A maker of classroom robotics kits sells by catalogue to schools and small labs. It needs a dual servo pan-tilt mount for its colour-tracking camera. Pupils build the mount, let the camera follow a ball across a bench, and sooner or later grab the moving head. It is used indoors, for about an hour at a time. It ships as a bag of parts and goes together with screwdrivers and side cutters, without glue or soldering.

The camera board's layout exists and stays: 38.1 mm wide, 41.9 mm high and 1.6 mm thick. Measured from the middle of its lower edge, its 3.2 mm holes are at (-3.2, 3.2), (3.2, 3.2) and (-14.1, 10.5), and its lens is at (0, 36.9). A button rises 4.7 mm above the top edge. The board drives two hobby servos from plugs on its back. Fingers must be kept off the lens holder; two slots beside it are there for that.

The mount stands free or screws on top of an Arduino Uno, whose holes are at (0, 0), (-1.3, 48.3), (50.8, 43.2) and (50.8, 15.2).

| Target | Value |
|---|---|
| Volume | 5,000 a year |
| Payload | 10 g camera |
| Pan | at least ±70° |
| Tilt | at least ±40° |
| Speed, both axes | at least 300°/s |
| Head blocked by hand | withstand 0.15 N·m about either axis |
| Supply | 5 V, 2 A adapter |
| Height | at most 85 mm |
| Base | at most 65 × 65 mm |
| Room over the Uno | parts 11 mm high |
| Mass with camera | at most 65 g |
| Parts cost without camera board | at most €15 |

**Design reasoning**

## What a 10 g camera and a pupil's hand ask for

The camera is light, so the hand sets the strength. With its brackets the camera side weighs about 16 g, and the whole turning head about 45 g (both estimates). I assume 300°/s is reached in 0.05 s, which is 105 rad/s².

- **Pan:** even with all 45 g at a radius of 53 mm, 0.045 × 0.053² × 105 = 13 mN·m.
- **Tilt:** with all 16 g at the lens, 35 mm from the hinge, the weight takes 5.5 mN·m and acceleration 2 mN·m.
- **Blocked head:** 150 mN·m, over ten times either figure.

A 9 g micro servo gives 50 mN·m lasting and 150 mN·m stalled. Two standard servos of about 40 g each would break the 65 g limit alone.

## Where the pan servo goes

| Option | Result |
|---|---|
| Upright in the base | The body hangs 13.9 mm below the plate. Over 11 mm of Uno parts, the mount grows to about 90 mm. |
| Upside down in the platform, riding with the head | 73 mm high; nothing but screw heads hangs below the base. |

The second wins on the 85 mm limit. The servo's ears sit on the platform and its shaft points down into its own straight horn, which is screwed flat to the base. A stall puts 0.15 / 0.014 = 10.7 N on each of the two horn screws. Both servo leads then stay on the head, and only cables that the user plugs into the camera cross the pan joint.

A turntable bearing would relieve the servo's output bushing, but it adds cost. I leave it out for now; whether the bushing can do without it is still open.

## Tilting from behind

| Option | For | Against |
|---|---|---|
| Servo shaft on the tilt axis | Fewest pieces, no linkage play | Puts 9 g ahead of the pan axis; the hand loads the servo's shaft directly |
| Servo behind the pan servo, with a pushrod | Partly balances the camera; the hinge has its own metal pivots | Rod, horn and three running fits |

About the pan axis, the camera side gives roughly 16 × 23 = 370 g·mm. A servo 14.9 mm behind brings that to about 235. On the tilt axis, 17.4 mm ahead, it would make it about 525. With only the pan servo's bushing to carry the head, I take the pushrod.

The crank is 7 mm, the rocker 7.3 mm and the rod 32.4 mm between centres. The horn hangs down and the rocker stands up, so they turn in opposite senses. Over ±45° the horn turns about ±48°. The torque ratio runs from 0.97 with the lens up to 1.22 with it down, so the camera gets at least 145 mN·m and 500 / 1.22 = 410°/s.

At 45° down the rod's lever on the servo shrinks to 4.47 mm, and a stall gives about 33.5 N. That is the load for the whole linkage.

- **Rod:** 1 mm wire. At the eye the wire lies 2.5 mm off the line of force: 33.5 × 2.5 / 0.098 = 850 MPa, or about 1,000 with the curvature and direct pull. Soft wire would bend; spring-hard 301 yields at about 1,400. It buckles at about 88 N.
- **Tilt servo:** it stands on its end, with its lower ear in a close slot and two cable ties over it. The rod acts 12 mm above the platform: 33.5 × 12 / 11.4 = 35 N, or 18 N a tie. Such ties hold about 80 N.

## Pivots that stay tight and still turn

A bracket turning directly on a screw either binds or lets the screw work loose. Each pivot screw is therefore tightened on a flanged brass bush, and the bracket or rod eye turns on its 3.9 mm journal.

The hinge is 5.1 mm above the platform. At 45° down the board's lower edge dips 1.9 mm below the platform's top, so the platform has a notch 21.2 mm wide. It clears the camera brackets by 0.4 mm a side.

## Feet for a bench and for an Uno

Three feet sit on Uno holes. The fourth mirrors the front one, because the Uno's own hole there would bring the support line from 21 to 14 mm from the pan axis. A fifth hole in the base lets that foot move when the mount goes on an Uno.

The 65 mm base limit rules out a wide stance, so I check tipping with the lens down and straight ahead, where the feet reach least. At worst the camera's 16 g acts 30 mm outside the feet (4.7 mN·m), and the other 40 g about 23 mm inside (9 mN·m). It stands.

## Pieces and how they are made

The cost aim decides the plates. Cut flat from sheet they need no mould, provided that every feature is a through-cut. All five brackets share one die, which 25,000 a year justifies.

| Piece | Count | Material | Process and what it asks |
|---|---|---|---|
| Base plate, 1.6 mm | 1 | Acetal | Laser-cut; flat |
| Platform, 3.2 mm | 1 | Acetal | Laser-cut; slots instead of bosses |
| Foot | 4 | PA6 | Turned from rod, tapped through |
| Pivot bracket | 2 | Steel HC340LA, zinc | Stamped; pivot hole reamed after bending |
| Camera bracket | 3 | Steel HC340LA, zinc | Same die; both legs tapped |
| Pivot bush | 3 | Brass C360, nickel | Turned in one chucking |
| Pushrod | 1 | Stainless 301 | Bent; inside radius at least 1.5 mm |
| Lens cover | 1 | ABS | Moulded without slides |
| Camera board | 1 | FR4 | Etched and soldered to the given layout |

Bought: servos with their horns and plugs, a metal tilt horn, screws, cable ties, lens module, headers, USB socket and button. The tilt horn has a single aluminium arm, drilled and countersunk for the rod before it goes into the bag. Of the eight M2 × 6 screws, four hold the base to its feet and four hold the feet to an Uno.

## Leads past a moving hinge

Both leads run under two ties along one edge of the platform, then rise in a loop beside the hinge. The flexing loop keeps a bend radius of three wire diameters, 3.3 mm. The fold behind the plugs turns with the camera, so it can be tighter, at 2.2 mm.

## Building and repairing it

1. Screw the feet and pan horn to the base.
2. Snap the lens cover onto the camera, then fit brackets, bushes and pivot screws.
3. Join horn, rod, bush and third bracket.
4. Screw the pan servo into the platform and strap in the tilt servo.
5. Add the camera, then the linkage; plug in and tie down the leads.
6. Press the head into the pan horn and fit the centre screw from below, through a 4.5 mm hole in the base.

That screw releases the head again. Changing the tilt servo costs four cable ties, because its lead is tied down too.

## Check against the brief

| Target | Verdict |
|---|---|
| 5,000 a year | Met: one die and one mould; the rest is cut, turned, bent or etched |
| 10 g camera | Met: under 8 of 48 mN·m on tilt |
| Pan ±70° | Met: ±80° |
| Tilt ±40° | Met: ±45° |
| 300°/s | To be tested under load; servo figures give 500 and 410 |
| 0.15 N·m by hand | Not met: the rod, the tilt horn and the steel of the camera brackets hold, but clamping alone keeps every bracket from turning, and the tilt servo's ear and the pan bushing are doubtful. To be tested once the brackets and the tilt servo are held; how is still to be worked out |
| 5 V, 2 A | Adapter met by estimate: 2 × 0.6 + 0.2 = 1.4 A with both servos stalled. To be tested: the board's 1.5 A resettable fuse, which may trip when warm |
| 85 mm high | Met: 73 mm |
| 65 × 65 mm base | Met: 57.2 × 53.3 mm |
| 11 mm over the Uno | Met: 12.7 mm, and 11.4 under the horn screws |
| Uno holes | Met with one foot moved; four M2 × 6 screws from below, like those on top, are in the bag |
| 65 g | Met by estimate: 56 g |
| €15 | Not costed; served by untooled plates, a shared bracket die and hobby servos |
| Hand tools only | Met: screws, ties, plugs and snaps |
| Fingers off the lens holder | Met: the cover encloses it. A fingertip can still touch the lens itself, 0.4 mm below the face of the cover's 6.4 mm hole |
| An hour's tracking | To be tested for servo heat |

Weak spots, of which I accept only the first and last:

- **Play:** the three fits add up to 0.25 mm, which is 2° at the lens when level and 3° at full upward tilt. The camera's weight mostly holds it to one side.
- **Brackets:** each stands on one screw. A stall tries to turn a pivot bracket with 31 N × 6.4 mm = 0.2 N·m, against clamping alone. The rod's bracket may see 25 × 4.6 / 0.78 = 147 MPa beside its screw, and a hinge bracket on the board 23 × 8.2 / 0.78 = 242 MPa. Soft DC01 can yield from about 140, so all five are stamped from HC340LA, which yields from 340; the die allows for its stronger springback. How to keep them from turning on their screws is still to be worked out: three of them stand on the camera board, whose layout allows no second hole. The die will need adjusting for it.
- **Tilt servo and horn:** the rod pulls 10.5 mm to one side of the servo's ear, so a stall also twists the servo with 33.5 N × 10.5 mm = 0.35 N·m. How to hold the servo's case so that its ear no longer takes the twist is still to be worked out: ties, leads and the platform's edge leave little room beside it. In the horn's hole the wire presses with 33.5 / (1 × 0.7) = 48 MPa, too much for the servo's own nylon horn, so this one is aluminium. Horn and hold both add to a parts cost that is still to be worked out.
- **Pan bushing:** 5 N sideways at the lens, 45 mm above it, gives 0.23 N·m. Blocking the pan servo there, with the lens level, takes slightly more: 0.15 / 0.028 = 5.4 N. What the bushing can bear must be worked out; if it is less, the turntable bearing goes in.
- **Stops and supply:** travel is limited only in the controller, and a computer's USB port may not carry two stalled servos.

The model that follows has neither the hold for the brackets nor the one for the tilt servo's case. I won't release the mount until both are in it, the pan bushing is settled, the parts are costed within €15, and speed, fuse and servo heat have passed their tests. Before then, a head blocked with the lens 45° down, where the rod is loaded most, must also have withstood a full stall of either servo, at least 0.15 N·m about each axis.

design.py (build123d, millimetres) builds the pieces and their assembly, and ends with product, the parts list, where each made piece names the folder of its shop programs. Its other words: bodies: what moves as one, the first standing still; joins: how the copies of a body hold; joints: a tree, each at 0 in the pose drawn; flexible: thin and springy; loops: pins that close a linkage; cables: drawn only; order: each copy with the way it comes from, and how far; show: about six seconds of the product at work; along: threaded on before the wire is fixed; in_place: wound, tied or threaded where it sits; yearly: how many are made in a year; spec: the ratings, loads, sizes and flows of such a product; drives: what moves each axis; tools: tool points with their payload.

FILE: design.py
"""Pan-tilt mount with its vision camera: two micro servos, a wire linkage and two laser-cut plates."""

from math import atan2, cos, degrees, hypot, radians, sin, tan

from build123d import *


PAN_HEADS = {1.6: (3.2, 1.3), 2: (4.0, 1.6), 3: (5.6, 2.4)}
TAPPING_HEADS = {1.6: (3.0, 1.33), 2.2: (4.2, 1.83)}
M3, M3_PITCH, M3_CLEAR = 3, 0.5, 3.2
M2, M2_PITCH, M2_CLEAR = 2, 0.4, 2.4
HORN_SCREW, HORN_SCREW_PITCH = 1.6, 0.35

# Feet and base plate
FOOT_D, FOOT_H, FOOT_CHAMFER = 4.8, 12.7, 0.2
BASE_L, BASE_W, BASE_T, BASE_X = 57.2, 53.3, 1.6, -0.6
UNO_HOLES = [(-25.4, -24.13), (-26.67, 24.13), (25.4, 19.05), (25.4, -8.89)]  # Arduino Uno mounting pattern
FEET = [*UNO_HOLES[:3], (UNO_HOLES[2][0], -UNO_HOLES[2][1])]
BASE_TOP = FOOT_H + BASE_T
PAN_X = 7
BASE_ACCESS_D, PAN_SCREW_CLEAR = 4.5, 1.7  # for the pan horn's centre screw, and a close fit on the two screws that locate it

# Micro servo: the origin is on the shaft, at the ears' seating face; +z runs out along the shaft
SERVO_L, SERVO_W, SERVO_CORNER = 22.6, 11.4, 0.6
SERVO_NEAR = SERVO_W / 2
SERVO_MID = SERVO_L / 2 - SERVO_NEAR
SERVO_TOP, DOME_TOP, DOME_D = 2.9, 6.6, 11.2
RING_D, RING_H = 7, 0.2
SERVO_DEPTH, SERVO_CAP = 17, 3.5
BUMP_X, BUMP_D, BUMP_DISH = 5.9, 3.8, 2.2
EAR_SPAN, EAR_W, EAR_T, EAR_PITCH, EAR_HOLE = 31.8, 10.6, 1.5, 28.2, 1.75
OUTLET_Z = -14.5
SPLINE_D, SPLINE_ROOT, SPLINE_TEETH, SPLINE_TOP, SPLINE_THREAD = 4.8, 4.4, 20, 9.4, 5
JOURNAL_D, JOURNAL_Z, COLLAR_D, COLLAR_H = 5, 3, 8, 2

# Horns, flat on the outer face, in the servo's frame: the pan horn is from the servo's own set, the tilt horn is metal
HUB_D, HUB_Z, HORN_SEAT, HORN_RECESS = 6.5, 7, 10.1, 4
HORN_FACE, HORN_T, HORN_ROOT_W, HORN_TIP_D, HORN_REACH = 10.5, 1.4, 5.4, 4.2, 11.8
CRANK, HORN_HOLE = 7, 1.05
CRANK_LAND = 0.7  # the rod's hole is countersunk from both faces, so that the Z bend threads through it
PAN_HORN_HOLES = (5, CRANK, 9)

# Platform
PLATFORM_T, PLATFORM_R, PLATFORM_CENTRE, PLATFORM_FRONT = 3.2, 23.3, 2.6, 27.5
PLATFORM_TOP = BASE_TOP + HORN_FACE
PLATFORM_Z = PLATFORM_TOP - PLATFORM_T
NOTCH_W, NOTCH_X, NOTCH_R, CORNER_R = 21.2, 21, 2, 0.5
WINDOW_PLAY = 0.15  # a side, round the pan servo
EAR_FIT, EAR_GRIP = 0.05, 2  # the tilt servo's lower ear is a push fit in its slot, held over 2 at each edge
EAR_CLEAR = 2.4
SLOT_L, SLOT_W = 3.2, 2.3

# Tilt servo, standing on its end
SERVO_X, SERVO_Y = -7.9, 0.3
SERVO_Z = PLATFORM_TOP + SERVO_L - SERVO_NEAR

# Cable ties, 2.5 x 140, for bundles to 35 across; their tails are trimmed
TIE_W, TIE_T, TIE_HEAD = 2.5, 1, (4, 4, 2.4)
STRAP_YS = (5.6, 11)
STRAP_SLOT = SERVO_W / 2 + TIE_T - SLOT_W / 2 + 0.15  # from the servo's middle
LEAD_TIE_XS, LEAD_TIE_Y, LEAD_TIE_SPAN, LEAD_TIE_RISE = (-2.4, 11), -16.3, 5.6, 2.3
LEAD_SLOT = (LEAD_TIE_SPAN + TIE_T) / 2

# Angle brackets: the origin is the heel, the long leg runs along +x and the short one along +z; their M3 threads are 2.5 pitches long
BRACKET_T, BRACKET_W, BRACKET_R = 1.25, 6, 1
LONG_LEG, LONG_HOLE, SHORT_LEG, SHORT_HOLE = 9.6, 7, 8, 5.1
SHORT_CHAMFER = 1.2  # on the short leg's corners, which the head of the rod's screw swings past

# Pivot bushes: each screw is tightened on its bush, and the pivot bracket or the rod's eye turns on the journal between flange and head
PIVOT_HOLE, PIVOT_FIT, PIVOT_PLAY = 4, 0.1, 0.1  # reamed H7; running clearance for a bent eye and brackets slightly askew; end play at the flange
BUSH_D, BUSH_L, BUSH_BORE, BUSH_CHAMFER = PIVOT_HOLE - PIVOT_FIT, 2, 3.05, 0.1
FLANGE_D, FLANGE_T = 6, 0.5

# Camera board: the origin is the middle of the tab's lower edge, on the back; +z is the way the lens looks
BOARD_W, BOARD_H, BOARD_T = 38.1, 41.9, 1.6
TAB_W, TAB_H, TAB_CHAMFER = 17.8, 6.5, 1.8
TAB_PITCH, TAB_HOLE_V = 6.35, 3.2
SIDE_HOLE = (-14.1, 10.5)
BOARD_HOLES = [(-TAB_PITCH / 2, TAB_HOLE_V), (TAB_PITCH / 2, TAB_HOLE_V), SIDE_HOLE]
BOARD_HALF = [(TAB_W / 2, 0), (TAB_W / 2, TAB_H - TAB_CHAMFER), (TAB_W / 2 + TAB_CHAMFER, TAB_H), (BOARD_W / 2, TAB_H), (BOARD_W / 2, BOARD_H)]
BOARD_OUTLINE = BOARD_HALF + [(-u, v) for u, v in reversed(BOARD_HALF)]

# Lens cover and lens module
COVER_W, COVER_L, COVER_H, COVER_WALL = 13.6, 17, 4.1, 1.1
COVER_V = BOARD_H - COVER_L / 2
COVER_CORNER, COVER_EDGE, COVER_DRAFT = 1.4, 0.6, 1
LENS_V, LENS_D, LENS_HOLE = 36.9, 6.1, 6.4
ARM_V, ARM_W, SLIT_W, SLIT_H, SLIT_TAPER = 33.2, 3.5, 1.3, 2.8, 7
BARB, BARB_H, BARB_PLAY = 0.35, 1.1, 0.3  # still latches on a board 10% over thickness
SNAP_SLOT_W, SNAP_SLOT_L, SNAP_SLOT_R = 1.7, 4.6, 0.5
SNAP_SLOT_U = COVER_W / 2 + 0.05 - SNAP_SLOT_W / 2
MODULE_W, MODULE_H, LENS_TOP = 7.4, 2.6, 3.7
MODULE_PLUG, MODULE_PLUG_V = (8.4, 3.6, 1.6), 28.6

# Parts on the back of the board, by their middles
PITCH, PIN = 2.54, 0.64
IO_W, IO_L, IO_H = 8.9, 20.3, 8.9  # box header to DIN 41651
IO_TAILS, SERVO_TAILS, TAIL_T = 9.5, 7.2, 0.3  # from tip to tip of the surface-mount tails
IO_AT = (-13.75, 31.9)
SERVO_HEADER_AT, SERVO_HEADER_H, SERVO_PIN_L = (-14.6, 17.6), 2.5 + TAIL_T, 6
PLUG_L, CONTACT_Z, CONTACT_W, CONTACT_L = 14, 0.8, 1.7, 12
USB_V, USB_W, USB_L, USB_H = 31, 7.5, 5, 2.5  # USB micro-B
USB_PROUD, USB_LIP = 0.7, 0.25  # its flared mouth overhangs the board's edge
SWITCH_U, SWITCH_PIN_V, SWITCH_PINS, SWITCH_LEG_BACK = 12.1, 39.6, 4.5, 2.5
SWITCH_SQUARE, SWITCH_AXIS, SWITCH_TOP, SWITCH_L, FRAME_T = 6.2, 4, 42.2, 3.6, 0.4
STAKE_PITCH, STAKE_D = 4.3, 1.3
BUTTON_D, BUTTON_H = 3.5, 4.4

# Tilt hinge and linkage
HINGE_X, HINGE_Z = 24.4, PLATFORM_TOP + SHORT_HOLE
CAMERA_HEEL = TAB_PITCH / 2 + LONG_HOLE
PIVOT_HEEL = CAMERA_HEEL + FLANGE_T + PIVOT_PLAY
BOARD_X, BOARD_Z = HINGE_X + SHORT_HOLE, HINGE_Z - TAB_HOLE_V
ROD_HEEL = SIDE_HOLE[0] + LONG_HOLE
ROD_D, ROD_TAIL = 1, 4.2
ROD_BEND, ROD_STRAIGHT = 2, 0.4  # Z bend: spring wire takes an inside radius of 1.5 d
ROD_SET = 5  # degrees by which the long run leans back into the horn's plane
EYE_R, EYE_ANGLE = (PIVOT_HOLE + ROD_D) / 2, 300  # wraps the bush past both lines of push and pull
ROD_Y = SERVO_Y - HORN_FACE + HORN_T / 2
CRANK_PIN = (SERVO_X, ROD_Y, SERVO_Z - CRANK)
ROCKER_PIN = (HINGE_X, ROD_Y, BOARD_Z + SIDE_HOLE[1])
ROD_CENTRES = hypot(ROCKER_PIN[0] - CRANK_PIN[0], ROCKER_PIN[2] - CRANK_PIN[2])
ROD_RUN = (ROD_CENTRES**2 - EYE_R**2) ** 0.5
ROD_SLOPE = degrees(atan2(ROCKER_PIN[2] - CRANK_PIN[2], ROCKER_PIN[0] - CRANK_PIN[0]) + atan2(EYE_R, ROD_RUN))

PAN_RANGE, TILT_RANGE = 80, 45  # limits set in the controller
WIRE_D = 1.1
LOOP_BEND = 3 * WIRE_D  # the least along the leads and in the loop beside the hinge, where they flex
PLUG_BEND = 2 * WIRE_D

ON_FLOOR = (Align.CENTER, Align.CENTER, Align.MIN)
HANGING = (Align.CENTER, Align.CENTER, Align.MAX)


def make_base_plate():
    with BuildPart() as plate:
        with BuildSketch():
            with Locations((BASE_X, 0)):
                Rectangle(BASE_L, BASE_W)
            with Locations(*FEET, UNO_HOLES[3]):
                Circle(M2_CLEAR / 2, mode=Mode.SUBTRACT)
            with Locations((PAN_X, 0)):
                Circle(BASE_ACCESS_D / 2, mode=Mode.SUBTRACT)
                with GridLocations(0, 2 * CRANK, 1, 2):  # pan horn screws
                    Circle(PAN_SCREW_CLEAR / 2, mode=Mode.SUBTRACT)
        extrude(amount=BASE_T)
    return plate.part


def make_foot():
    with BuildPart() as foot:
        Cylinder(FOOT_D / 2, FOOT_H, align=ON_FLOOR)
        chamfer(foot.edges().filter_by(GeomType.CIRCLE), FOOT_CHAMFER)
        Hole(M2 / 2)  # M2 right through, so that it also screws to a controller board
    return foot.part


def make_platform():
    with BuildPart() as plate:
        with BuildSketch() as outline:
            with BuildLine():
                rear = CenterArc((PLATFORM_CENTRE, 0), PLATFORM_R, 90, 180)
                Polyline(rear @ 1, (PLATFORM_FRONT, -PLATFORM_R), (PLATFORM_FRONT, -NOTCH_W / 2), (NOTCH_X, -NOTCH_W / 2),
                         (NOTCH_X, NOTCH_W / 2), (PLATFORM_FRONT, NOTCH_W / 2), (PLATFORM_FRONT, PLATFORM_R), rear @ 0)
            make_face()
            fillet([v for v in outline.vertices() if v.X > NOTCH_X - 1 and abs(v.Y) < NOTCH_W / 2 + 1], NOTCH_R)
            fillet([v for v in outline.vertices() if v.X > NOTCH_X and abs(v.Y) > PLATFORM_R - 1], CORNER_R)
            with Locations((PAN_X, SERVO_MID)):  # pan servo window and ear screws
                Rectangle(SERVO_W + 2 * WINDOW_PLAY, SERVO_L + 2 * WINDOW_PLAY, mode=Mode.SUBTRACT)
                with GridLocations(0, EAR_PITCH, 1, 2):
                    Circle(EAR_CLEAR / 2, mode=Mode.SUBTRACT)
            with Locations((HINGE_X, 0)), GridLocations(0, 2 * (PIVOT_HEEL + LONG_HOLE), 1, 2):
                Circle(M3_CLEAR / 2, mode=Mode.SUBTRACT)
            with Locations((SERVO_X, SERVO_Y + EAR_T / 2)):  # tilt servo's lower ear, relieved between its edges
                Rectangle(EAR_W + EAR_FIT, EAR_T + EAR_FIT, mode=Mode.SUBTRACT)
                Rectangle(EAR_W - 2 * EAR_GRIP, SLOT_W, mode=Mode.SUBTRACT)
            with Locations(*[(SERVO_X, y) for y in STRAP_YS]), GridLocations(2 * STRAP_SLOT, 0, 2, 1):
                Rectangle(SLOT_W, SLOT_L, mode=Mode.SUBTRACT)
            with Locations(*[(x, LEAD_TIE_Y) for x in LEAD_TIE_XS]), GridLocations(0, 2 * LEAD_SLOT, 1, 2):
                Rectangle(SLOT_L, SLOT_W, mode=Mode.SUBTRACT)
        extrude(amount=PLATFORM_T)
    return plate.part


def bracket(short_hole_d):
    """An angle bracket, tapped M3 in its long leg."""
    with BuildPart() as angle:
        with BuildSketch(Plane.XZ) as section:
            Polygon((0, 0), (LONG_LEG, 0), (LONG_LEG, BRACKET_T), (BRACKET_T, BRACKET_T), (BRACKET_T, SHORT_LEG), (0, SHORT_LEG), align=None)
            fillet(section.vertices().sort_by_distance((BRACKET_T, BRACKET_T, 0))[0], BRACKET_R)
            fillet(section.vertices().sort_by_distance((0, 0, 0))[0], BRACKET_R + BRACKET_T)
        extrude(amount=BRACKET_W / 2, both=True)
        chamfer(angle.edges().filter_by(Axis.X).group_by(Axis.Z)[-1], SHORT_CHAMFER)
        with Locations((LONG_HOLE, 0, BRACKET_T)):
            Hole(M3 / 2)
        with Locations(Plane.YZ.offset(BRACKET_T)), Locations((0, SHORT_HOLE)):
            Hole(short_hole_d / 2)
    return angle.part


def make_pivot_bracket():
    return bracket(PIVOT_HOLE)


def make_camera_bracket():
    return bracket(M3)


def make_pivot_bush():
    """The flange's outer face is on z = 0."""
    with BuildPart() as bush:
        Cylinder(FLANGE_D / 2, FLANGE_T, align=ON_FLOOR)
        Cylinder(BUSH_D / 2, BUSH_L, align=ON_FLOOR)
        chamfer(bush.edges().group_by(Axis.Z)[-1], BUSH_CHAMFER)
        Hole(BUSH_BORE / 2)
    return bush.part


def rod_path():
    """The pushrod's centre line from its tail to the eye: the Z bend, the long run and a slight set."""
    out, back = (ROD_STRAIGHT / 2 + ROD_BEND * tan(radians(angle / 2)) for angle in (90, 90 + ROD_SET))
    with BuildLine() as path:
        FilletPolyline((-ROD_TAIL, -out, 0), (0, -out, 0), (0, back, 0), (back / tan(radians(ROD_SET)), 0, 0), (ROD_RUN, 0, 0), radius=ROD_BEND)
    return path.wire()


def make_pushrod():
    """The origin is the middle of the horn's hole; the wire runs along +x to the eye."""
    with BuildPart() as rod:
        with BuildLine() as path:
            add(run := rod_path())
            eye = [(ROD_RUN + EYE_R * sin(radians(a)), 0, EYE_R * (cos(radians(a)) - 1)) for a in (0, EYE_ANGLE / 2, EYE_ANGLE)]
            ThreePointArc(*eye)
        with BuildSketch(Plane(run.vertices().sort_by(Axis.X)[0].center(), z_dir=(1, 0, 0))):
            Circle(ROD_D / 2)
        sweep(path=path.wire())
    return rod.part


def make_camera_board():
    with BuildPart() as board:
        with BuildSketch():
            Polygon(*BOARD_OUTLINE, align=None)
            with Locations(*BOARD_HOLES):
                Circle(M3_CLEAR / 2, mode=Mode.SUBTRACT)
            with Locations((0, ARM_V)), GridLocations(2 * SNAP_SLOT_U, 0, 2, 1):  # for the cover's arms
                RectangleRounded(SNAP_SLOT_W, SNAP_SLOT_L, SNAP_SLOT_R, mode=Mode.SUBTRACT)
        extrude(amount=BOARD_T)
    return board.part


def cover_outside():
    """The lens cover as a solid block, with its rim on z = 0."""
    with BuildPart() as block:
        with BuildSketch():
            RectangleRounded(COVER_W, COVER_L, COVER_CORNER)
        extrude(amount=COVER_H, taper=COVER_DRAFT)
        fillet(block.edges().group_by(Axis.Z)[-1], COVER_EDGE)
    return block.part


def cover_room():
    with BuildPart() as room:
        with BuildSketch():
            RectangleRounded(COVER_W - 2 * COVER_WALL, COVER_L - 2 * COVER_WALL, COVER_CORNER - COVER_WALL + 0.2)
        extrude(amount=COVER_H - COVER_WALL, taper=COVER_DRAFT)
        fillet(room.edges().group_by(Axis.Z)[-1], 0.35)
    return room.part


def cover_slits():
    """The two slits across the cover's sides that free its snap arms."""
    with BuildPart() as slits:
        with BuildSketch(Plane.YZ) as section:
            with Locations((ARM_V - COVER_V, 0)), GridLocations(ARM_W + SLIT_W, 0, 2, 1):
                Trapezoid(SLIT_W, SLIT_H, 90 - SLIT_TAPER, align=(Align.CENTER, Align.MIN))
            fillet(section.vertices().group_by(Axis.Y)[-1], 0.25)
        extrude(amount=COVER_W, both=True)
    return slits.part


def make_lens_cover():
    outer, inner, catch = COVER_W / 2, COVER_W / 2 - COVER_WALL, -BOARD_T - BARB_PLAY
    with BuildPart() as cover:
        add(cover_outside())
        add(cover_room(), mode=Mode.SUBTRACT)
        with Locations((0, LENS_V - COVER_V, COVER_H)):
            Hole(LENS_HOLE / 2)
        add(cover_slits(), mode=Mode.SUBTRACT)
        with BuildSketch(Plane.XZ.offset(COVER_V - ARM_V)):  # the arms reach through the board and hook behind it
            Polygon((inner, 0), (inner, catch - BARB_H), (outer - 0.3, catch - BARB_H), (outer + BARB, catch - 0.2),
                    (outer + BARB, catch), (outer, catch), (outer, 0), align=None)
            mirror(about=Plane.YZ)
        extrude(amount=ARM_W / 2, both=True)
    return cover.part


def spline_outline(play=0.0):
    """The corners of the servo's output spline."""
    step = 180 / SPLINE_TEETH
    return [(r * cos(radians(k * step)), r * sin(radians(k * step)))
            for k in range(2 * SPLINE_TEETH) for r in [(SPLINE_ROOT if k % 2 else SPLINE_D) / 2 + play]]


def make_servo_case():
    with BuildPart() as case:
        with BuildSketch(Plane.XY.offset(-SERVO_DEPTH)), Locations((SERVO_MID, 0)):
            RectangleRounded(SERVO_L, SERVO_W, SERVO_CORNER)
        extrude(amount=SERVO_DEPTH + SERVO_TOP)
        fillet(case.edges().group_by(Axis.Z)[0], 0.4)
        for seam in (-EAR_T - 0.6, SERVO_CAP - SERVO_DEPTH):  # seams of the three-part case
            with BuildSketch(Plane.XY.offset(seam)), Locations((SERVO_MID, 0)):
                Rectangle(SERVO_L + 1, SERVO_W + 1)
                RectangleRounded(SERVO_L - 0.3, SERVO_W - 0.3, SERVO_CORNER, mode=Mode.SUBTRACT)
            extrude(amount=0.15, mode=Mode.SUBTRACT)
        with BuildSketch(), Locations((SERVO_MID, 0)):
            RectangleRounded(EAR_SPAN, EAR_W, 1)
            with GridLocations(EAR_PITCH, 0, 2, 1):
                Circle(EAR_HOLE / 2, mode=Mode.SUBTRACT)
        extrude(amount=-EAR_T)
        with BuildSketch(Plane.XY.offset(SERVO_TOP)):  # domes over the output gear and the gear pin
            Circle(DOME_D / 2)
            with Locations((BUMP_X, 0)):
                Circle(BUMP_D / 2)
        extrude(amount=DOME_TOP - SERVO_TOP)
        fillet(case.edges().group_by(Axis.Z)[-1], 0.3)
        with Locations((0, 0, DOME_TOP)):  # raised ring round the shaft
            Cylinder(RING_D / 2, RING_H, align=ON_FLOOR)
        with Locations((BUMP_X, 0, DOME_TOP)):  # dish over the gear pin
            Cone(BUMP_DISH / 2 - 0.3, BUMP_DISH / 2, 0.4, align=HANGING, mode=Mode.SUBTRACT)
        with Locations((3.9, 2, DOME_TOP)):  # ejector mark
            Cylinder(0.7, 0.15, align=HANGING, mode=Mode.SUBTRACT)
        with Locations((0, 0, JOURNAL_Z)):  # output bushing
            Cylinder(JOURNAL_D / 2 + 0.03, DOME_TOP, align=ON_FLOOR, mode=Mode.SUBTRACT)
            Cylinder(COLLAR_D / 2 + 0.2, COLLAR_H + 0.04, align=ON_FLOOR, mode=Mode.SUBTRACT)
        with Locations((SERVO_MID, 0, -SERVO_DEPTH)), GridLocations(SERVO_L - 3.4, SERVO_W - 3.4, 2, 2):  # case screws
            Cylinder(1.1, 0.4, align=ON_FLOOR, mode=Mode.SUBTRACT)
            for angle in (45, -45):
                Box(1.5, 0.3, 0.9, rotation=(0, 0, angle), align=ON_FLOOR, mode=Mode.SUBTRACT)
        with Locations((-SERVO_NEAR, 0, OUTLET_Z)):  # lead outlet
            Box(2, 3 * WIRE_D + 0.4, WIRE_D + 0.3, mode=Mode.SUBTRACT)
    return case.part


def make_servo_output():
    with BuildPart() as shaft:
        with Locations((0, 0, JOURNAL_Z + 0.02)):
            Cylinder(COLLAR_D / 2, COLLAR_H, align=ON_FLOOR)
            Cylinder(JOURNAL_D / 2, DOME_TOP + 0.2 - JOURNAL_Z, align=ON_FLOOR)
        with BuildSketch(Plane.XY.offset(DOME_TOP)):
            Polygon(*spline_outline(), align=None)
        extrude(amount=SPLINE_TOP - DOME_TOP)
        with Locations((0, 0, SPLINE_TOP)):
            Hole(HORN_SCREW / 2, SPLINE_THREAD)
    return shaft.part


def horn_socket():
    """What a horn's hub leaves free: the spline with its lead-in, the screw and the screw's head."""
    with BuildPart() as socket:
        with BuildSketch(Plane.XY.offset(HUB_Z)):
            Polygon(*spline_outline(0.01), align=None)
        extrude(amount=SPLINE_TOP - HUB_Z)
        with Locations((0, 0, HUB_Z)):
            Cone(SPLINE_D / 2 + 0.2, SPLINE_ROOT / 2 - 0.1, 0.5, align=ON_FLOOR)
        with Locations((0, 0, SPLINE_TOP)):
            Cylinder(HORN_SCREW / 2 + 0.1, 2, align=ON_FLOOR)
        with Locations((0, 0, HORN_SEAT)):
            Cylinder(HORN_RECESS / 2, 2, align=ON_FLOOR)
    return socket.part


def horn_arm():
    """The outline of one arm, along +x."""
    tip = HORN_REACH - HORN_TIP_D / 2
    with BuildSketch() as arm:
        Polygon((0, -HORN_ROOT_W / 2), (tip, -HORN_TIP_D / 2), (tip, HORN_TIP_D / 2), (0, HORN_ROOT_W / 2), align=None)
        with Locations((tip, 0)):
            Circle(HORN_TIP_D / 2)
    return arm.sketch


def make_tilt_horn():
    """A metal horn with one arm, drilled and countersunk for the rod."""
    sink = (HORN_T - CRANK_LAND) / 2
    with BuildPart() as horn:
        with BuildSketch(Plane.XY.offset(HORN_FACE)):
            add(horn_arm())
        extrude(amount=-HORN_T)
        with Locations(Location((CRANK, 0, HORN_FACE)), Location((CRANK, 0, HORN_FACE - HORN_T), (180, 0, 0))):
            CounterSinkHole(HORN_HOLE / 2, HORN_HOLE / 2 + sink, HORN_T, counter_sink_angle=90)
        with Locations((0, 0, HUB_Z)):
            Cylinder(HUB_D / 2, HORN_FACE - HUB_Z, align=ON_FLOOR)
        add(horn_socket(), mode=Mode.SUBTRACT)
    return horn.part


def make_pan_horn():
    """The straight horn, with a row of holes in each arm"""
    with BuildPart() as horn:
        with BuildSketch(Plane.XY.offset(HORN_FACE)):
            add(horn_arm())
            with Locations(*[(radius, 0) for radius in PAN_HORN_HOLES]):
                Circle(HORN_HOLE / 2, mode=Mode.SUBTRACT)
            mirror(about=Plane.YZ)
        extrude(amount=-HORN_T)
        with Locations((0, 0, HUB_Z)):
            Cylinder(HUB_D / 2, HORN_FACE - HUB_Z, align=ON_FLOOR)
        add(horn_socket(), mode=Mode.SUBTRACT)
    return horn.part


def make_servo_tie():
    """Round the tilt servo and through the platform; z = 0 is the platform's top, and the lock lies on the servo."""
    side, top = SERVO_W / 2, SERVO_L
    with BuildPart() as tie:
        with BuildSketch(Plane.XZ) as loop:
            with Locations((0, (top - PLATFORM_T) / 2)):
                RectangleRounded(SERVO_W + 2 * TIE_T, top + PLATFORM_T + 2 * TIE_T, 2 * TIE_T)
                Rectangle(SERVO_W, top + PLATFORM_T, mode=Mode.SUBTRACT)
        extrude(amount=TIE_W / 2, both=True)
        with Locations((-1, 0, top)):
            Box(*TIE_HEAD, align=ON_FLOOR)
        fillet(tie.edges().group_by(Axis.Z)[-1], 0.5)
    return tie.part


def make_lead_tie():
    """Arched over the leads; z = 0 is the platform's top, and the lock hangs under it."""
    half = LEAD_TIE_SPAN / 2
    with BuildPart() as tie:
        with BuildSketch(Plane.YZ):
            for grow, mode in ((TIE_T, Mode.ADD), (0, Mode.SUBTRACT)):
                with BuildSketch(mode=mode) as ring:
                    with Locations((0, -PLATFORM_T - grow)):
                        Rectangle(2 * (half + grow), PLATFORM_T + LEAD_TIE_RISE + 2 * grow, align=(Align.CENTER, Align.MIN))
                    fillet(ring.vertices().group_by(Axis.Y)[-1], 1.9 + grow)
                    fillet(ring.vertices().group_by(Axis.Y)[0], 0.3 + grow)
        extrude(amount=TIE_W / 2, both=True)
        with Locations((0, half - 0.5, -PLATFORM_T)):
            Box(*TIE_HEAD, rotation=(0, 0, 90), align=HANGING)
        fillet(tie.edges().group_by(Axis.Z)[0], 0.5)
    return tie.part


def make_lens_module():
    """Image sensor in its lens holder, with a flex tail to a 24-way board connector; it stands on z = 0."""
    tail = MODULE_PLUG_V - LENS_V
    with BuildPart() as module:
        Box(MODULE_W, MODULE_W, MODULE_H, align=ON_FLOOR)
        Cylinder(LENS_D / 2, LENS_TOP, align=ON_FLOOR)
        with Locations((0, 0, LENS_TOP)):
            with PolarLocations(LENS_D / 2, 6):  # notches for the focusing key
                Box(1, 0.7, 0.4, align=HANGING, mode=Mode.SUBTRACT)
            Cone(0.5, 1, 0.5, align=HANGING, mode=Mode.SUBTRACT)
        with Locations((0, tail)):
            Box(*MODULE_PLUG, align=ON_FLOOR)
        with Locations((0, tail / 2, MODULE_PLUG[2])):
            Box(6, -tail, 0.2, align=HANGING)
    return module.part


def make_io_header():
    """2 x 5 box header; it stands on z = 0, with its keyway towards -x."""
    wall, floor, window = 1.2, 2.4, 3.2
    with BuildPart() as header:
        Box(IO_W, IO_L, IO_H, align=ON_FLOOR)
        with Locations((0, 0, floor)):
            Box(IO_W - 2 * wall, IO_L - 2 * wall, IO_H, align=ON_FLOOR, mode=Mode.SUBTRACT)
            with Locations((-IO_W / 2, 0)):
                Box(IO_W / 2, 4.4, IO_H, align=ON_FLOOR, mode=Mode.SUBTRACT)
            with GridLocations(PITCH, PITCH, 2, 5):
                Box(PIN, PIN, 6, align=ON_FLOOR)
        with GridLocations(0, IO_L - wall, 1, 2):
            Box(window, wall + 0.1, IO_H - 2, align=ON_FLOOR, mode=Mode.SUBTRACT)
        with Locations((IO_W / 2, 0)), GridLocations(0, 3 * PITCH, 1, 3):
            Box(0.3, 0.6, IO_H, align=ON_FLOOR, mode=Mode.SUBTRACT)
        with Locations(Plane.ZX), Locations((3.6, 0)), GridLocations(0, 6, 1, 2), Locations((0, 0, IO_L / 2), (0, 0, -IO_L / 2)):  # ejector marks
            Cylinder(0.55, 0.2, mode=Mode.SUBTRACT)
        with GridLocations(0, PITCH, 1, 5):  # solder tails
            Box(IO_TAILS, PIN, TAIL_T, align=ON_FLOOR)
    return header.part


def make_servo_header():
    """The body lies on the pins' tails, and is notched between the rows."""
    with BuildPart() as header:
        with BuildSketch(Plane.XY.offset(TAIL_T)):
            Rectangle(2 * PITCH, 3 * PITCH)
            with GridLocations(PITCH, PITCH, 2, 3):
                Rectangle(PIN, PIN, mode=Mode.SUBTRACT)
            with GridLocations(2 * PITCH, PITCH, 2, 2):
                Rectangle(0.5, 0.5, rotation=45, mode=Mode.SUBTRACT)
        extrude(amount=SERVO_HEADER_H - TAIL_T)
    return header.part


def make_header_pin():
    """Square pin with a flattened tail for its solder pad"""
    with BuildPart() as pin:
        Box(PIN, PIN, SERVO_HEADER_H + SERVO_PIN_L, align=ON_FLOOR)
        chamfer(pin.edges().group_by(Axis.Z)[-1], 0.15)
        Box((SERVO_TAILS - PITCH) / 2, PIN, TAIL_T, align=(Align.MIN, Align.CENTER, Align.MIN))
    return pin.part


def make_servo_plug():
    """Three-way servo plug; its mouth is on z = 0 and the latch windows face +x."""
    with BuildPart() as plug:
        Box(PITCH - 0.04, 3 * PITCH, PLUG_L, align=ON_FLOOR)
        chamfer(plug.edges().filter_by(Axis.Z).group_by(Axis.X)[0], 0.4)  # key
        with GridLocations(0, PITCH, 1, 3):
            Box(PIN + 0.3, PIN + 0.3, CONTACT_Z, align=ON_FLOOR, mode=Mode.SUBTRACT)
            with Locations((0, 0, CONTACT_Z)):
                Box(CONTACT_W, CONTACT_W, PLUG_L, align=ON_FLOOR, mode=Mode.SUBTRACT)
        with BuildSketch(Plane.YZ.offset(PITCH / 2)):  # a window and a latch over each contact
            with GridLocations(PITCH, 0, 3, 1):
                with Locations((0, 5.7)):
                    Rectangle(CONTACT_W, 4)
                with Locations((0, 6.6)):
                    Rectangle(1.1, 2.6, mode=Mode.SUBTRACT)
        extrude(amount=-PITCH / 2, mode=Mode.SUBTRACT)
    return plug.part


def make_plug_contact():
    """Crimp contact in the plug's frame: a box that grips the pin, and a barrel for the wire."""
    with BuildPart() as contact:
        with Locations((0, 0, CONTACT_Z)):
            Box(CONTACT_W, CONTACT_W, CONTACT_L, align=ON_FLOOR)
            Box(PIN - 0.04, PIN - 0.04, SERVO_PIN_L, align=ON_FLOOR, mode=Mode.SUBTRACT)
        with Locations((0, 0, CONTACT_Z + CONTACT_L)):
            Hole(WIRE_D / 2, 3)
    return contact.part


def make_usb_socket():
    """USB micro-B, mouth 6.9 x 1.85; it lies on z = 0, with its mouth on x = 0 facing -x."""
    with BuildPart() as socket:
        with BuildSketch(Plane.YZ) as shell:
            Rectangle(USB_W, USB_H, align=(Align.CENTER, Align.MIN))
            chamfer(shell.vertices().group_by(Axis.Y)[0], 0.9)
        extrude(amount=USB_L)
        with BuildSketch(Plane.XZ):  # flared lips
            with Locations((0, USB_H / 2)):
                Polygon((0, -USB_H / 2 - USB_LIP), (2 * USB_LIP, -USB_H / 2), (2 * USB_LIP, USB_H / 2), (0, USB_H / 2 + USB_LIP), align=None)
        extrude(amount=USB_W / 2 - 1, both=True)
        with BuildSketch(Plane.YZ) as mouth:
            with Locations((0, USB_H / 2)):
                Rectangle(6.9, 1.85)
            chamfer(mouth.vertices().group_by(Axis.Y)[0], 0.75)
            with Locations((0, 1.6)):
                Rectangle(5, 0.6, mode=Mode.SUBTRACT)
        extrude(amount=3.6, mode=Mode.SUBTRACT)
    return socket.part


def make_switch_body():
    """Right-angle tactile switch, over the board at z = 0, with the frame's face on y = 0; four staked pegs hold its frame."""
    with BuildPart() as switch:
        with Locations(Plane.ZX.offset(-FRAME_T)), Locations((SWITCH_AXIS, 0)):
            Box(SWITCH_SQUARE, SWITCH_SQUARE, SWITCH_L - FRAME_T, align=HANGING)
            with GridLocations(STAKE_PITCH, STAKE_PITCH, 2, 2):
                Cylinder(STAKE_D / 2, FRAME_T + 0.35, align=ON_FLOOR)
            Cylinder(BUTTON_D / 2 + 0.05, 1.5 - FRAME_T, align=HANGING, mode=Mode.SUBTRACT)
        fillet(switch.edges().group_by(Axis.Y)[-1], 0.3)
    return switch.part


def make_switch_frame():
    """The switch's face plate, with two cheeks that stand on the board."""
    cheek, reach = SWITCH_AXIS + 1.3, SWITCH_TOP - SWITCH_PIN_V + SWITCH_LEG_BACK + 0.5
    with BuildPart() as frame:
        with BuildSketch(Plane.ZX), Locations((SWITCH_AXIS, 0)):
            Rectangle(SWITCH_SQUARE, SWITCH_SQUARE)
            Circle(BUTTON_D / 2 + 0.05, mode=Mode.SUBTRACT)
            with GridLocations(STAKE_PITCH, STAKE_PITCH, 2, 2):
                Circle(STAKE_D / 2, mode=Mode.SUBTRACT)
        extrude(amount=-FRAME_T)
        with BuildSketch(Plane.YZ.offset(SWITCH_SQUARE / 2)):
            Polygon((0, cheek), (-reach, cheek), (-reach, 0), (-SWITCH_L / 2, 0), (-SWITCH_L / 2, 2), (0, 2), align=None)
        side = extrude(amount=FRAME_T, dir=(1, 0, 0))
        mirror(side, about=Plane.YZ)
    return frame.part


def make_switch_button():
    with BuildPart() as button:
        with Locations(Plane.ZX.offset(-1.5)), Locations((SWITCH_AXIS, 0)):
            Cylinder(BUTTON_D / 2, BUTTON_H + 1.5, align=ON_FLOOR)
        fillet(button.edges().sort_by(Axis.Y)[-1], 0.4)
    return button.part


def screw(d, length, head, point, tip):
    """A pan-head screw with a cross recess; its point tapers over `point` to the diameter `tip`."""
    across, high = head
    with BuildPart() as part:
        with BuildSketch(Plane.XZ):
            with BuildLine():
                Polyline((0.29 * across, high), (0, high), (0, -length), (tip / 2, -length), (d / 2, point - length),
                         (d / 2, 0), (across / 2, 0), (across / 2, 0.45 * high))
                ThreePointArc((across / 2, 0.45 * high), (0.43 * across, 0.78 * high), (0.29 * across, high))
            make_face()
        revolve(axis=Axis.Z)
        for plane in (Plane.XZ, Plane.YZ):
            with BuildSketch(plane):
                Polygon((-0.27 * across, high), (-0.08 * across, 0.3 * high), (0.08 * across, 0.3 * high), (0.27 * across, high), align=None)
            extrude(amount=0.06 * across, both=True, mode=Mode.SUBTRACT)
    return part.part


def make_pan_screw(d, length):
    return screw(d, length, PAN_HEADS[d], 0.12 * d, 0.76 * d)


def make_tapping_screw(d, length):
    return screw(d, length, TAPPING_HEADS[d], 0.8 * d, 0.2 * d)


def place(origin, z_dir, x_dir=(1, 0, 0)):
    return Plane(origin, x_dir, z_dir).location


PAN_SERVO = place((PAN_X, 0, PLATFORM_TOP), (0, 0, -1), (0, 1, 0))
TILT_SERVO = place((SERVO_X, SERVO_Y, SERVO_Z), (0, -1, 0), (0, 0, -1))
BOARD = place((BOARD_X, 0, BOARD_Z), (1, 0, 0), (0, 1, 0))
DOWN = Rotation(0, 180, 0)
SIDES = (-1, 1)


def on_front(u, v):
    return BOARD * Location((u, v, BOARD_T))


def on_back(u, v, off=0):
    return BOARD * Location((u, v, -off)) * DOWN


def thread(d, pitch, start, end):
    return {"male": False, "d": d, "pitch": pitch, "from": list(start), "to": list(end)}

PLUGS = [on_back(SERVO_HEADER_AT[0] + s * PITCH / 2, SERVO_HEADER_AT[1], SERVO_HEADER_H) for s in SIDES]
LONG_THREAD = thread(M3, M3_PITCH, (LONG_HOLE, 0, 0), (LONG_HOLE, 0, BRACKET_T))
SHORT_THREAD = thread(M3, M3_PITCH, (0, 0, SHORT_HOLE), (BRACKET_T, 0, SHORT_HOLE))
PIVOTS = [*(place((HINGE_X, s * CAMERA_HEEL, HINGE_Z), (0, s, 0)) for s in SIDES), place((HINGE_X, ROD_HEEL - BRACKET_T, ROCKER_PIN[2]), (0, -1, 0))]

if __name__ == "__main__":
    case, output, foot, plug = make_servo_case(), make_servo_output(), make_foot(), make_servo_plug()
    pivot_bracket, camera_bracket, bush = make_pivot_bracket(), make_camera_bracket(), make_pivot_bush()
    servo_tie, lead_tie, pin, contact = make_servo_tie(), make_lead_tie(), make_header_pin(), make_plug_contact()
    foot_screw, horn_screw = make_pan_screw(M2, 6), make_pan_screw(HORN_SCREW, 4)
    short_screw, long_screw = make_pan_screw(M3, 4), make_pan_screw(M3, 6)
    ear_screw, base_screw = make_tapping_screw(2.2, 6.5), make_tapping_screw(1.6, 5)
    assembly = Compound(children=[
        Location((0, 0, FOOT_H)) * make_base_plate(),  # Base plate-1
        *[Location((x, y, 0)) * foot for x, y in FEET],  # Foot
        *[Location((x, y, BASE_TOP)) * foot_screw for x, y in FEET],  # Foot screw
        PAN_SERVO * make_pan_horn(),  # Pan horn-1
        *[Location((PAN_X, s * CRANK, FOOT_H)) * DOWN * base_screw for s in SIDES],  # Pan horn screw
        Location((0, 0, PLATFORM_Z)) * make_platform(),  # Platform-1
        *[at * case for at in (PAN_SERVO, TILT_SERVO)],  # Servo case
        *[at * output for at in (PAN_SERVO, TILT_SERVO)],  # Servo output
        *[at * Location((0, 0, HORN_SEAT)) * horn_screw for at in (PAN_SERVO, TILT_SERVO)],  # Centre screw
        *[Location((PAN_X, SERVO_MID + s * EAR_PITCH / 2, PLATFORM_Z)) * DOWN * ear_screw for s in SIDES],  # Ear screw
        *[Location((SERVO_X, y, PLATFORM_TOP)) * servo_tie for y in STRAP_YS],  # Servo tie
        *[Location((x, LEAD_TIE_Y, PLATFORM_TOP)) * lead_tie for x in LEAD_TIE_XS],  # Lead tie
        *[Location((HINGE_X, s * PIVOT_HEEL, PLATFORM_TOP), (0, 0, s * 90)) * pivot_bracket for s in SIDES],  # Pivot bracket
        *[Location((HINGE_X, s * (PIVOT_HEEL + LONG_HOLE), PLATFORM_Z)) * DOWN * long_screw for s in SIDES],  # Bracket screw
        *[at * bush for at in PIVOTS],  # Pivot bush
        *[at * Location((0, 0, BUSH_L)) * short_screw for at in PIVOTS],  # Pivot screw
        *[place((BOARD_X, s * CAMERA_HEEL, HINGE_Z), (-1, 0, 0), (0, -s, 0)) * camera_bracket for s in SIDES],  # Camera bracket
        place((BOARD_X, ROD_HEEL, ROCKER_PIN[2]), (-1, 0, 0), (0, -1, 0)) * camera_bracket,  # Camera bracket-3
        BOARD * make_camera_board(),  # Camera board-1
        *[on_front(u, v) * short_screw for u, v in BOARD_HOLES],  # Board screw
        on_front(0, LENS_V) * make_lens_module(),  # Lens module-1
        on_front(0, COVER_V) * make_lens_cover(),  # Lens cover-1
        on_back(*IO_AT) * make_io_header(),  # IO header-1
        on_back(*SERVO_HEADER_AT) * make_servo_header(),  # Servo header-1
        *[at * Location((0, k * PITCH, -SERVO_HEADER_H), (0, 0, turn)) * pin for at, turn in zip(PLUGS, (0, 180)) for k in (1, 0, -1)],  # Header pin
        *[at * plug for at in PLUGS],  # Servo plug
        *[at * Location((0, k * PITCH, 0)) * contact for at in PLUGS for k in (1, 0, -1)],  # Plug contact
        on_back(BOARD_W / 2 + USB_PROUD, USB_V) * make_usb_socket(),  # USB socket-1
        on_back(SWITCH_U, SWITCH_TOP) * make_switch_body(),  # Switch body-1
        on_back(SWITCH_U, SWITCH_TOP) * make_switch_frame(),  # Switch frame-1
        on_back(SWITCH_U, SWITCH_TOP) * make_switch_button(),  # Switch button-1
        TILT_SERVO * make_tilt_horn(),  # Tilt horn-1
        Location(CRANK_PIN, (0, -ROD_SLOPE, 0)) * make_pushrod(),  # Pushrod-1
    ])


def copies(name, *numbers):
    return [f"{name}-{n}" for n in numbers]


def put(names, way, travel):
    return {"put": [names] if isinstance(names, str) else names, "from": list(way), "travel": travel}


def lead(run, tails):
    """The three wires of a flat servo lead. A row of `run` is its middle, its heading and the side that the orange wire is on;
    `tails` takes each wire on to its own contact in the plug."""
    wires = []
    for side, colour, tail in zip((1, 0, -1), ("#f09018", "#c8281e", "#4a2420"), tails):
        through = []
        for middle, heading, across in run:
            ahead = Vector(heading).normalized()
            aside = (Vector(across) - ahead * Vector(across).dot(ahead)).normalized()
            through.append(["platform", list(Vector(middle) + aside * side * WIRE_D), list(ahead)])
        wires.append({"d": WIRE_D, "finish": f"{colour} plastic", "through": through + [["camera", list(p), list(way)] for p, way in tail]})
    return wires


def into_plug(side, routes):
    """From the loop, under the plug, round behind it and into its back: orange to the top contact, brown to the bottom one.
    A route is one wire's corners, and the x of its last one, in line with the contact. At full upward tilt all clear the front lead tie."""
    y, crimp = SERVO_HEADER_AT[0] + side * PITCH / 2, BOARD_X - SERVO_HEADER_H - CONTACT_Z - CONTACT_L + 2
    tails = []
    for k, (*corners, behind) in zip((1, 0, -1), routes):
        z = BOARD_Z + SERVO_HEADER_AT[1] + k * PITCH
        with BuildLine() as path:
            FilletPolyline(*corners, (behind, y, z), (crimp, y, z), radius=[LOOP_BEND, PLUG_BEND, PLUG_BEND, PLUG_BEND])
        bends = [edge for edge in path.wire().order_edges() if edge.geom_type == GeomType.CIRCLE]
        tails.append([(bend @ t, bend % t) for bend in bends for t in (0, 0.5, 1)] + [((crimp, y, z), (1, 0, 0))])
    return tails


LOW, HIGH = PLATFORM_TOP + WIRE_D / 2 + 0.05, PLATFORM_TOP + 1.5 * WIRE_D + 0.1
TILT_OUTLET = (SERVO_X, SERVO_Y - OUTLET_Z, SERVO_Z + SERVO_NEAR - 0.5)
PAN_OUTLET = (PAN_X, 0.5 - SERVO_NEAR, PLATFORM_TOP - OUTLET_Z)
TILT_LEAD = lead([
    (TILT_OUTLET, (0, 0, 1), (-1, 0, 0)),
    ((SERVO_X, 19.5, 50.9), (0, 1, 0), (-1, 0, 0)),
    ((SERVO_X, 23.5, 46.5), (0, 0, -1), (-1, 0, 0)),
    ((-12.5, 21.5, 36), (-0.6, -0.5, -0.65), (-1, 0, 0.5)),
    ((-17.2, 12, 28.6), (-0.1, -0.9, -0.4), (-1, 0, 0.3)),
    ((-16.8, 0, LOW), (0.2, -1, 0), (-1, 0, 0)),
    ((-12.2, -9.5, LOW), (0.6, -0.8, 0), (-1, -1, 0)),
    ((LEAD_TIE_XS[0], LEAD_TIE_Y - 0.4, LOW), (1, -0.2, 0), (0, -1, 0)),
    ((LEAD_TIE_XS[1] + 2, LEAD_TIE_Y - 0.7, LOW), (1, 0, 0), (0, -1, 0)),
], into_plug(1, [
    [(24.2, -17.7, 33.1), (26.9, -18.6, 38.2), (16.2, -16.4, 39.6), (9.8, -14, 40.2), 9.5],
    [(24.4, -16.6, 33.5), (26.5, -17.5, 38.2), (11.7, -12.4, 39.3), (10.4, -11.8, 42.1), 12.1],
    [(24.6, -15.5, 33.8), (26.8, -16.5, 39.5), (11.3, -10.9, 37), (9.3, -11.6, 39.2), 10.3],
]))
PAN_LEAD = lead([
    (PAN_OUTLET, (0, -1, 0), (1, 0, 0)),
    ((PAN_X, PAN_OUTLET[1] - LOOP_BEND, PAN_OUTLET[2] + LOOP_BEND), (0, 0, 1), (1, 0, 0)),
    ((PAN_X, PAN_OUTLET[1], PAN_OUTLET[2] + 2 * LOOP_BEND), (0, 1, 0), (1, 0, 0)),
    ((4.5, 9, 45), (-0.2, 1, -0.1), (1, 0, 0)),
    ((1.5, 19.5, 42.5), (-0.4, 0.7, -0.6), (0.6, 0.6, 0.5)),
    ((0, 21.5, 33), (0, -0.2, -1), (0, 1, 0)),
    ((0, 13, 26.6), (0, -1, 0), (0, 0, -1)),
    ((0, 2, 26.6), (0, -1, 0), (0, 0, -1)),
    ((-3.2, -5.2, 26.6), (-0.7, -0.7, 0), (0, 0, -1)),
    ((-7.4, -11.6, 27), (0.1, -1, 0), (0.7, 0, -0.7)),
    ((LEAD_TIE_XS[0], LEAD_TIE_Y + 0.1, HIGH), (1, -0.1, 0), (0, 1, 0)),
    ((LEAD_TIE_XS[1] + 2, LEAD_TIE_Y, HIGH), (1, 0, 0), (0, 1, 0)),
], into_plug(-1, [
    [(22.1, -15.4, 33.1), (27.2, -17.7, 36.6), (14.8, -19.2, 40), (10.2, -15.5, 39.9), 10.6],
    [(22.2, -16.5, 32.9), (28.1, -19, 36.7), (14.5, -20, 39.4), (11.2, -18.2, 41.5), 10.9],
    [(22.6, -17.7, 32.6), (33.6, -23.3, 40), (14.7, -19.5, 37.1), (13.1, -19.9, 39.2), 6.2],
]))

STALL = 0.15
SERVO = f"micro servo KM0917A, analog, 9 g, 4.8 V, {STALL} N m"
HEADER = "pin header 2 x 3, 2.54, SMD, 3 A"
PLUG = "servo plug with crimp contacts, 3-way, 2.54, 3 A"
SWITCH = "tactile switch 6 x 6, right angle, 12 V 50 mA"
PINS, CONTACTS = copies("Header pin", *range(1, 7)), copies("Plug contact", *range(1, 7))
SWITCH_PARTS = ["Switch body-1", "Switch frame-1", "Switch button-1"]
UP, UNDER, FRONT, BACK, HORN_SIDE, USB_SIDE = (0, 0, 1), (0, 0, -1), (1, 0, 0), (-1, 0, 0), (0, -1, 0), (0, 1, 0)

product = {
    "name": "Pan-tilt camera mount",
    "yearly": 5000,
    "pieces": {
        "Base plate": {"folder": "base_plate", "material": "acetal (POM)", "finish": "#141414 plastic"},
        "Foot": {"folder": "foot", "material": "PA6", "finish": "#e6e4d8 plastic", "threads": [thread(M2, M2_PITCH, (0, 0, FOOT_H), (0, 0, 0))]},
        "Platform": {"folder": "platform", "material": "acetal (POM)", "finish": "#262628 plastic"},
        "Pivot bracket": {"folder": "pivot_bracket", "material": "steel HC340LA", "finish": "zinc steel", "threads": [LONG_THREAD]},
        "Camera bracket": {"folder": "camera_bracket", "material": "steel HC340LA", "finish": "zinc steel", "threads": [LONG_THREAD, SHORT_THREAD]},
        "Pivot bush": {"folder": "pivot_bush", "material": "brass C360", "finish": "nickel"},
        "Pushrod": {"folder": "pushrod", "material": "stainless spring steel 301", "finish": "stainless steel"},
        "Camera board": {"folder": "camera_board", "material": "FR4", "finish": "#161616 plastic"},
        "Lens cover": {"folder": "lens_cover", "material": "ABS", "finish": "white plastic"},
        "Servo case": {"bought": SERVO, "material": "ABS", "finish": "black plastic", "grams": 8.7},
        "Servo output": {"bought": SERVO, "material": "acetal (POM)", "finish": "white plastic", "grams": 0.3,
                         "threads": [thread(HORN_SCREW, HORN_SCREW_PITCH, (0, 0, SPLINE_TOP), (0, 0, SPLINE_TOP - SPLINE_THREAD))]},
        "Tilt horn": {"bought": "single-arm aluminium horn for the KM0917A servo, 20 teeth, hole drilled and countersunk", "material": "aluminium 6061", "finish": "nickel", "grams": 0.33},
        "Pan horn": {"bought": "straight horn of the KM0917A servo, 20 teeth", "material": "PA6", "finish": "white plastic", "grams": 0.25},
        "Servo tie": {"bought": "cable tie 2.5 x 140", "material": "PA6", "finish": "black plastic", "grams": 0.25, "flexible": True},
        "Lead tie": {"bought": "cable tie 2.5 x 140, trimmed", "material": "PA6", "finish": "black plastic", "grams": 0.12, "flexible": True},
        "Lens module": {"bought": "camera module MT9M114, 1296 x 976, with lens and 24-way connector", "material": "PC", "finish": "black plastic", "grams": 0.5},
        "IO header": {"bought": "box header 2 x 5, 2.54, SMD, 3 A", "material": "PBT-GF30", "finish": "#262626 plastic", "grams": 1.2},
        "Servo header": {"bought": HEADER, "material": "PBT-GF30", "finish": "black plastic", "grams": 0.12},
        "Header pin": {"bought": HEADER, "material": "brass C260", "finish": "gold", "grams": 0.03},
        "Servo plug": {"bought": PLUG, "material": "PA6", "finish": "#262626 plastic", "grams": 0.2},
        "Plug contact": {"bought": PLUG, "material": "phosphor bronze", "finish": "gold", "grams": 0.07},
        "USB socket": {"bought": "USB micro-B socket, 1.8 A", "material": "brass C260", "finish": "nickel", "grams": 0.25},
        "Switch body": {"bought": SWITCH, "material": "PA6", "finish": "black plastic", "grams": 0.2},
        "Switch frame": {"bought": SWITCH, "material": "brass C260", "finish": "nickel", "grams": 0.2},
        "Switch button": {"bought": SWITCH, "material": "PA6", "finish": "white plastic", "grams": 0.06},
        "Foot screw": {"bought": "ISO7045 M2x6", "finish": "zinc steel"},
        "Bracket screw": {"bought": "ISO7045 M3x6", "finish": "zinc steel"},
        "Board screw": {"bought": "ISO7045 M3x4", "finish": "zinc steel"},
        "Pivot screw": {"bought": "ISO7045 M3x4", "finish": "zinc steel"},
        "Centre screw": {"bought": "ISO7045 M1.6x4", "finish": "blackened steel"},
        "Ear screw": {"bought": "TAPPING 2.2x6.5", "finish": "zinc steel"},
        "Pan horn screw": {"bought": "TAPPING 1.6x5", "finish": "zinc steel"},
    },
    "bodies": {
        "base": ["Base plate-1", *copies("Foot", 1, 2, 3, 4), *copies("Foot screw", 1, 2, 3, 4), "Pan horn-1", *copies("Pan horn screw", 1, 2),
                 "Servo output-1", "Centre screw-1"],
        "platform": ["Platform-1", *(c for name in ("Servo case", "Ear screw", "Servo tie", "Lead tie", "Pivot bracket", "Bracket screw") for c in copies(name, 1, 2))],
        "camera": ["Camera board-1", "Lens module-1", "Lens cover-1", "IO header-1", "Servo header-1", "USB socket-1", *SWITCH_PARTS,
                   *PINS, *copies("Servo plug", 1, 2), *CONTACTS,
                   *(c for name in ("Camera bracket", "Board screw", "Pivot bush", "Pivot screw") for c in copies(name, 1, 2, 3))],
        "horn": ["Servo output-2", "Tilt horn-1", "Centre screw-2"],
        "rod": ["Pushrod-1"],
    },
    "joins": [
        *[[part, "Camera board-1", "solder"] for part in ("IO header-1", *PINS, "USB socket-1", "Switch frame-1")],
        ["Lens module-1", "Camera board-1", "solder"],
        ["Lens cover-1", "Camera board-1", "snap"],
        *[[contact, pin, "press"] for contact, pin in zip(CONTACTS, PINS)],  # spring contacts, pushed on and pulled off by hand
        *[[tie, part, "tie"] for tie in copies("Servo tie", 1, 2) for part in ("Servo case-2", "Platform-1")],
        *[[tie, "Platform-1", "tie"] for tie in copies("Lead tie", 1, 2)],
    ],
    "joints": [
        {"name": "pan", "type": "hinge", "on": "base", "moves": "platform", "at": [PAN_X, 0, PLATFORM_TOP - DOME_TOP], "axis": [0, 0, 1], "range": [-PAN_RANGE, PAN_RANGE]},
        {"name": "tilt", "type": "hinge", "on": "platform", "moves": "camera", "at": [HINGE_X, 0, HINGE_Z], "axis": [0, -1, 0], "range": [-TILT_RANGE, TILT_RANGE]},
        {"name": "tilt horn", "type": "hinge", "on": "platform", "moves": "horn", "at": [SERVO_X, SERVO_Y - DOME_TOP, SERVO_Z], "axis": [0, 1, 0]},
        {"name": "rod", "type": "hinge", "on": "horn", "moves": "rod", "at": list(CRANK_PIN), "axis": [0, 1, 0]},
    ],
    "loops": [{"between": ["rod", "camera"], "at": list(ROCKER_PIN), "axis": [0, 1, 0]}],
    "drives": [
        {"joint": "pan", "by": ["Servo case-1", "Servo output-1"], "rated": 0.05, "peak": STALL, "speed": 500},
        {"joint": "tilt", "by": ["Servo case-2", "Servo output-2"], "rated": 0.048, "peak": 0.145, "speed": 410},  # the least over the linkage's 0.97 to 1.22 : 1
    ],
    "tools": [{"on": "Lens module-1", "at": [BOARD_X + BOARD_T + LENS_TOP, 0, BOARD_Z + LENS_V], "payload_kg": 0.01}],
    # Sources, each through its own 1.5 A resettable fuse: 5 V from the USB socket, with soft start and an ideal diode that lets no current back
    # into the host; 5 V on pin 2 of the IO header; or 6 to 10 V on its pin 10, through a 2 A step-down converter.
    # 5 V rail, 1.4 A at most: both servos (0.6 A each at stall) by the servo header, the lamps (2 x 30 mA), the colour LED and, by a diode, the camera rail.
    # Camera rail, 5 V, 0.11 A: from 7.5 V on pin 10 it has the linear regulator to itself (0.5 W at 10 V).
    # 3.3 V rail, 0.15 A, converted from the camera rail: processor, flash, and the 2.8 V and 1.8 V regulators of the image sensor.
    # A divider brings the processor's 3.3 V clock down to the sensor's 2.8 V inputs; its lower resistor is on the back
    # The USB data pair is clamped to ground by a TVS array right behind the socket
    # Pan servo: processor timer, channel 0, Servo plug-1, pan lead. Tilt servo: channel 1, Servo plug-2, tilt lead.
    # Each servo holds its own H-bridge and feedback potentiometer. There is no brake and no stop button: unplugging stops it.
    "cables": [*PAN_LEAD, *TILT_LEAD],
    "order": [
        {"put": ["Base plate-1"]},
        put(copies("Foot", 1, 2, 3, 4), UNDER, 10),
        put(copies("Foot screw", 1, 2, 3, 4), UP, 10),
        put("Pan horn-1", UP, 10),
        put(copies("Pan horn screw", 1, 2), UNDER, 20),
        {"group": "camera", "steps": [
            {"put": ["Camera board-1"]},
            put("Lens module-1", FRONT, 10),
            put("IO header-1", BACK, 10),
            put(["Servo header-1", *PINS], BACK, 10),
            put("USB socket-1", BACK, 10),
            put(SWITCH_PARTS, BACK, 10),
            put("Lens cover-1", FRONT, 10),
            put("Camera bracket-1", BACK, 10),
            put("Camera bracket-2", BACK, 10),
            put(copies("Board screw", 1, 2), FRONT, 10),
            put("Pivot bush-1", HORN_SIDE, 15),
            put("Pivot bracket-1", HORN_SIDE, 15),
            put("Pivot screw-1", HORN_SIDE, 15),
            put("Pivot bush-2", USB_SIDE, 15),
            put("Pivot bracket-2", USB_SIDE, 15),
            put("Pivot screw-2", USB_SIDE, 15),
        ]},
        {"group": "linkage", "steps": [
            {"put": ["Pushrod-1"]},
            {"put": ["Tilt horn-1"], "along": "Pushrod-1"},
            put("Pivot bush-3", USB_SIDE, 10),
            put("Camera bracket-3", USB_SIDE, 10),
            put("Pivot screw-3", HORN_SIDE, 10),
        ]},
        {"group": "head", "steps": [
            {"put": ["Platform-1"]},
            put(["Servo case-1", "Servo output-1"], UP, 30),
            put(copies("Ear screw", 1, 2), UNDER, 15),
            put(["Servo case-2", "Servo output-2"], UP, 30),
            {"put": copies("Servo tie", 1, 2), "in_place": "tied"},
            put("@camera", UP, 30),
            put(copies("Bracket screw", 1, 2), UNDER, 15),
            put("@linkage", HORN_SIDE, 25),
            put("Board screw-3", FRONT, 10),
            put("Centre screw-2", HORN_SIDE, 20),
            {"put": ["Servo plug-2", *CONTACTS[3:]], "path": [[-8, 0, 0], [0, -15, 0]]},
            {"put": ["Servo plug-1", *CONTACTS[:3]], "path": [[-8, 0, 0], [0, -15, 0]]},
            {"put": copies("Lead tie", 1, 2), "in_place": "tied"},
        ]},
        put("@head", UP, 20),
        put("Centre screw-1", UNDER, 20),
    ],
    "show": [
        {"move": {"pan": -55, "tilt": 20}, "seconds": 1.2},
        {"light": True, "seconds": 0.4},
        {"move": {"pan": 60, "tilt": 35}, "seconds": 1.8},
        {"move": {"pan": 10, "tilt": -35}, "seconds": 1.4},
        {"move": {"pan": 0, "tilt": 0}, "seconds": 1.2},
    ],
    "spec": {
        "grams": 56,
        "volts": 5,
        "loads": [{"joint": joint, "newton_metres": STALL} for joint in ("pan", "tilt")],  # a servo stalled against a hand
    },
}
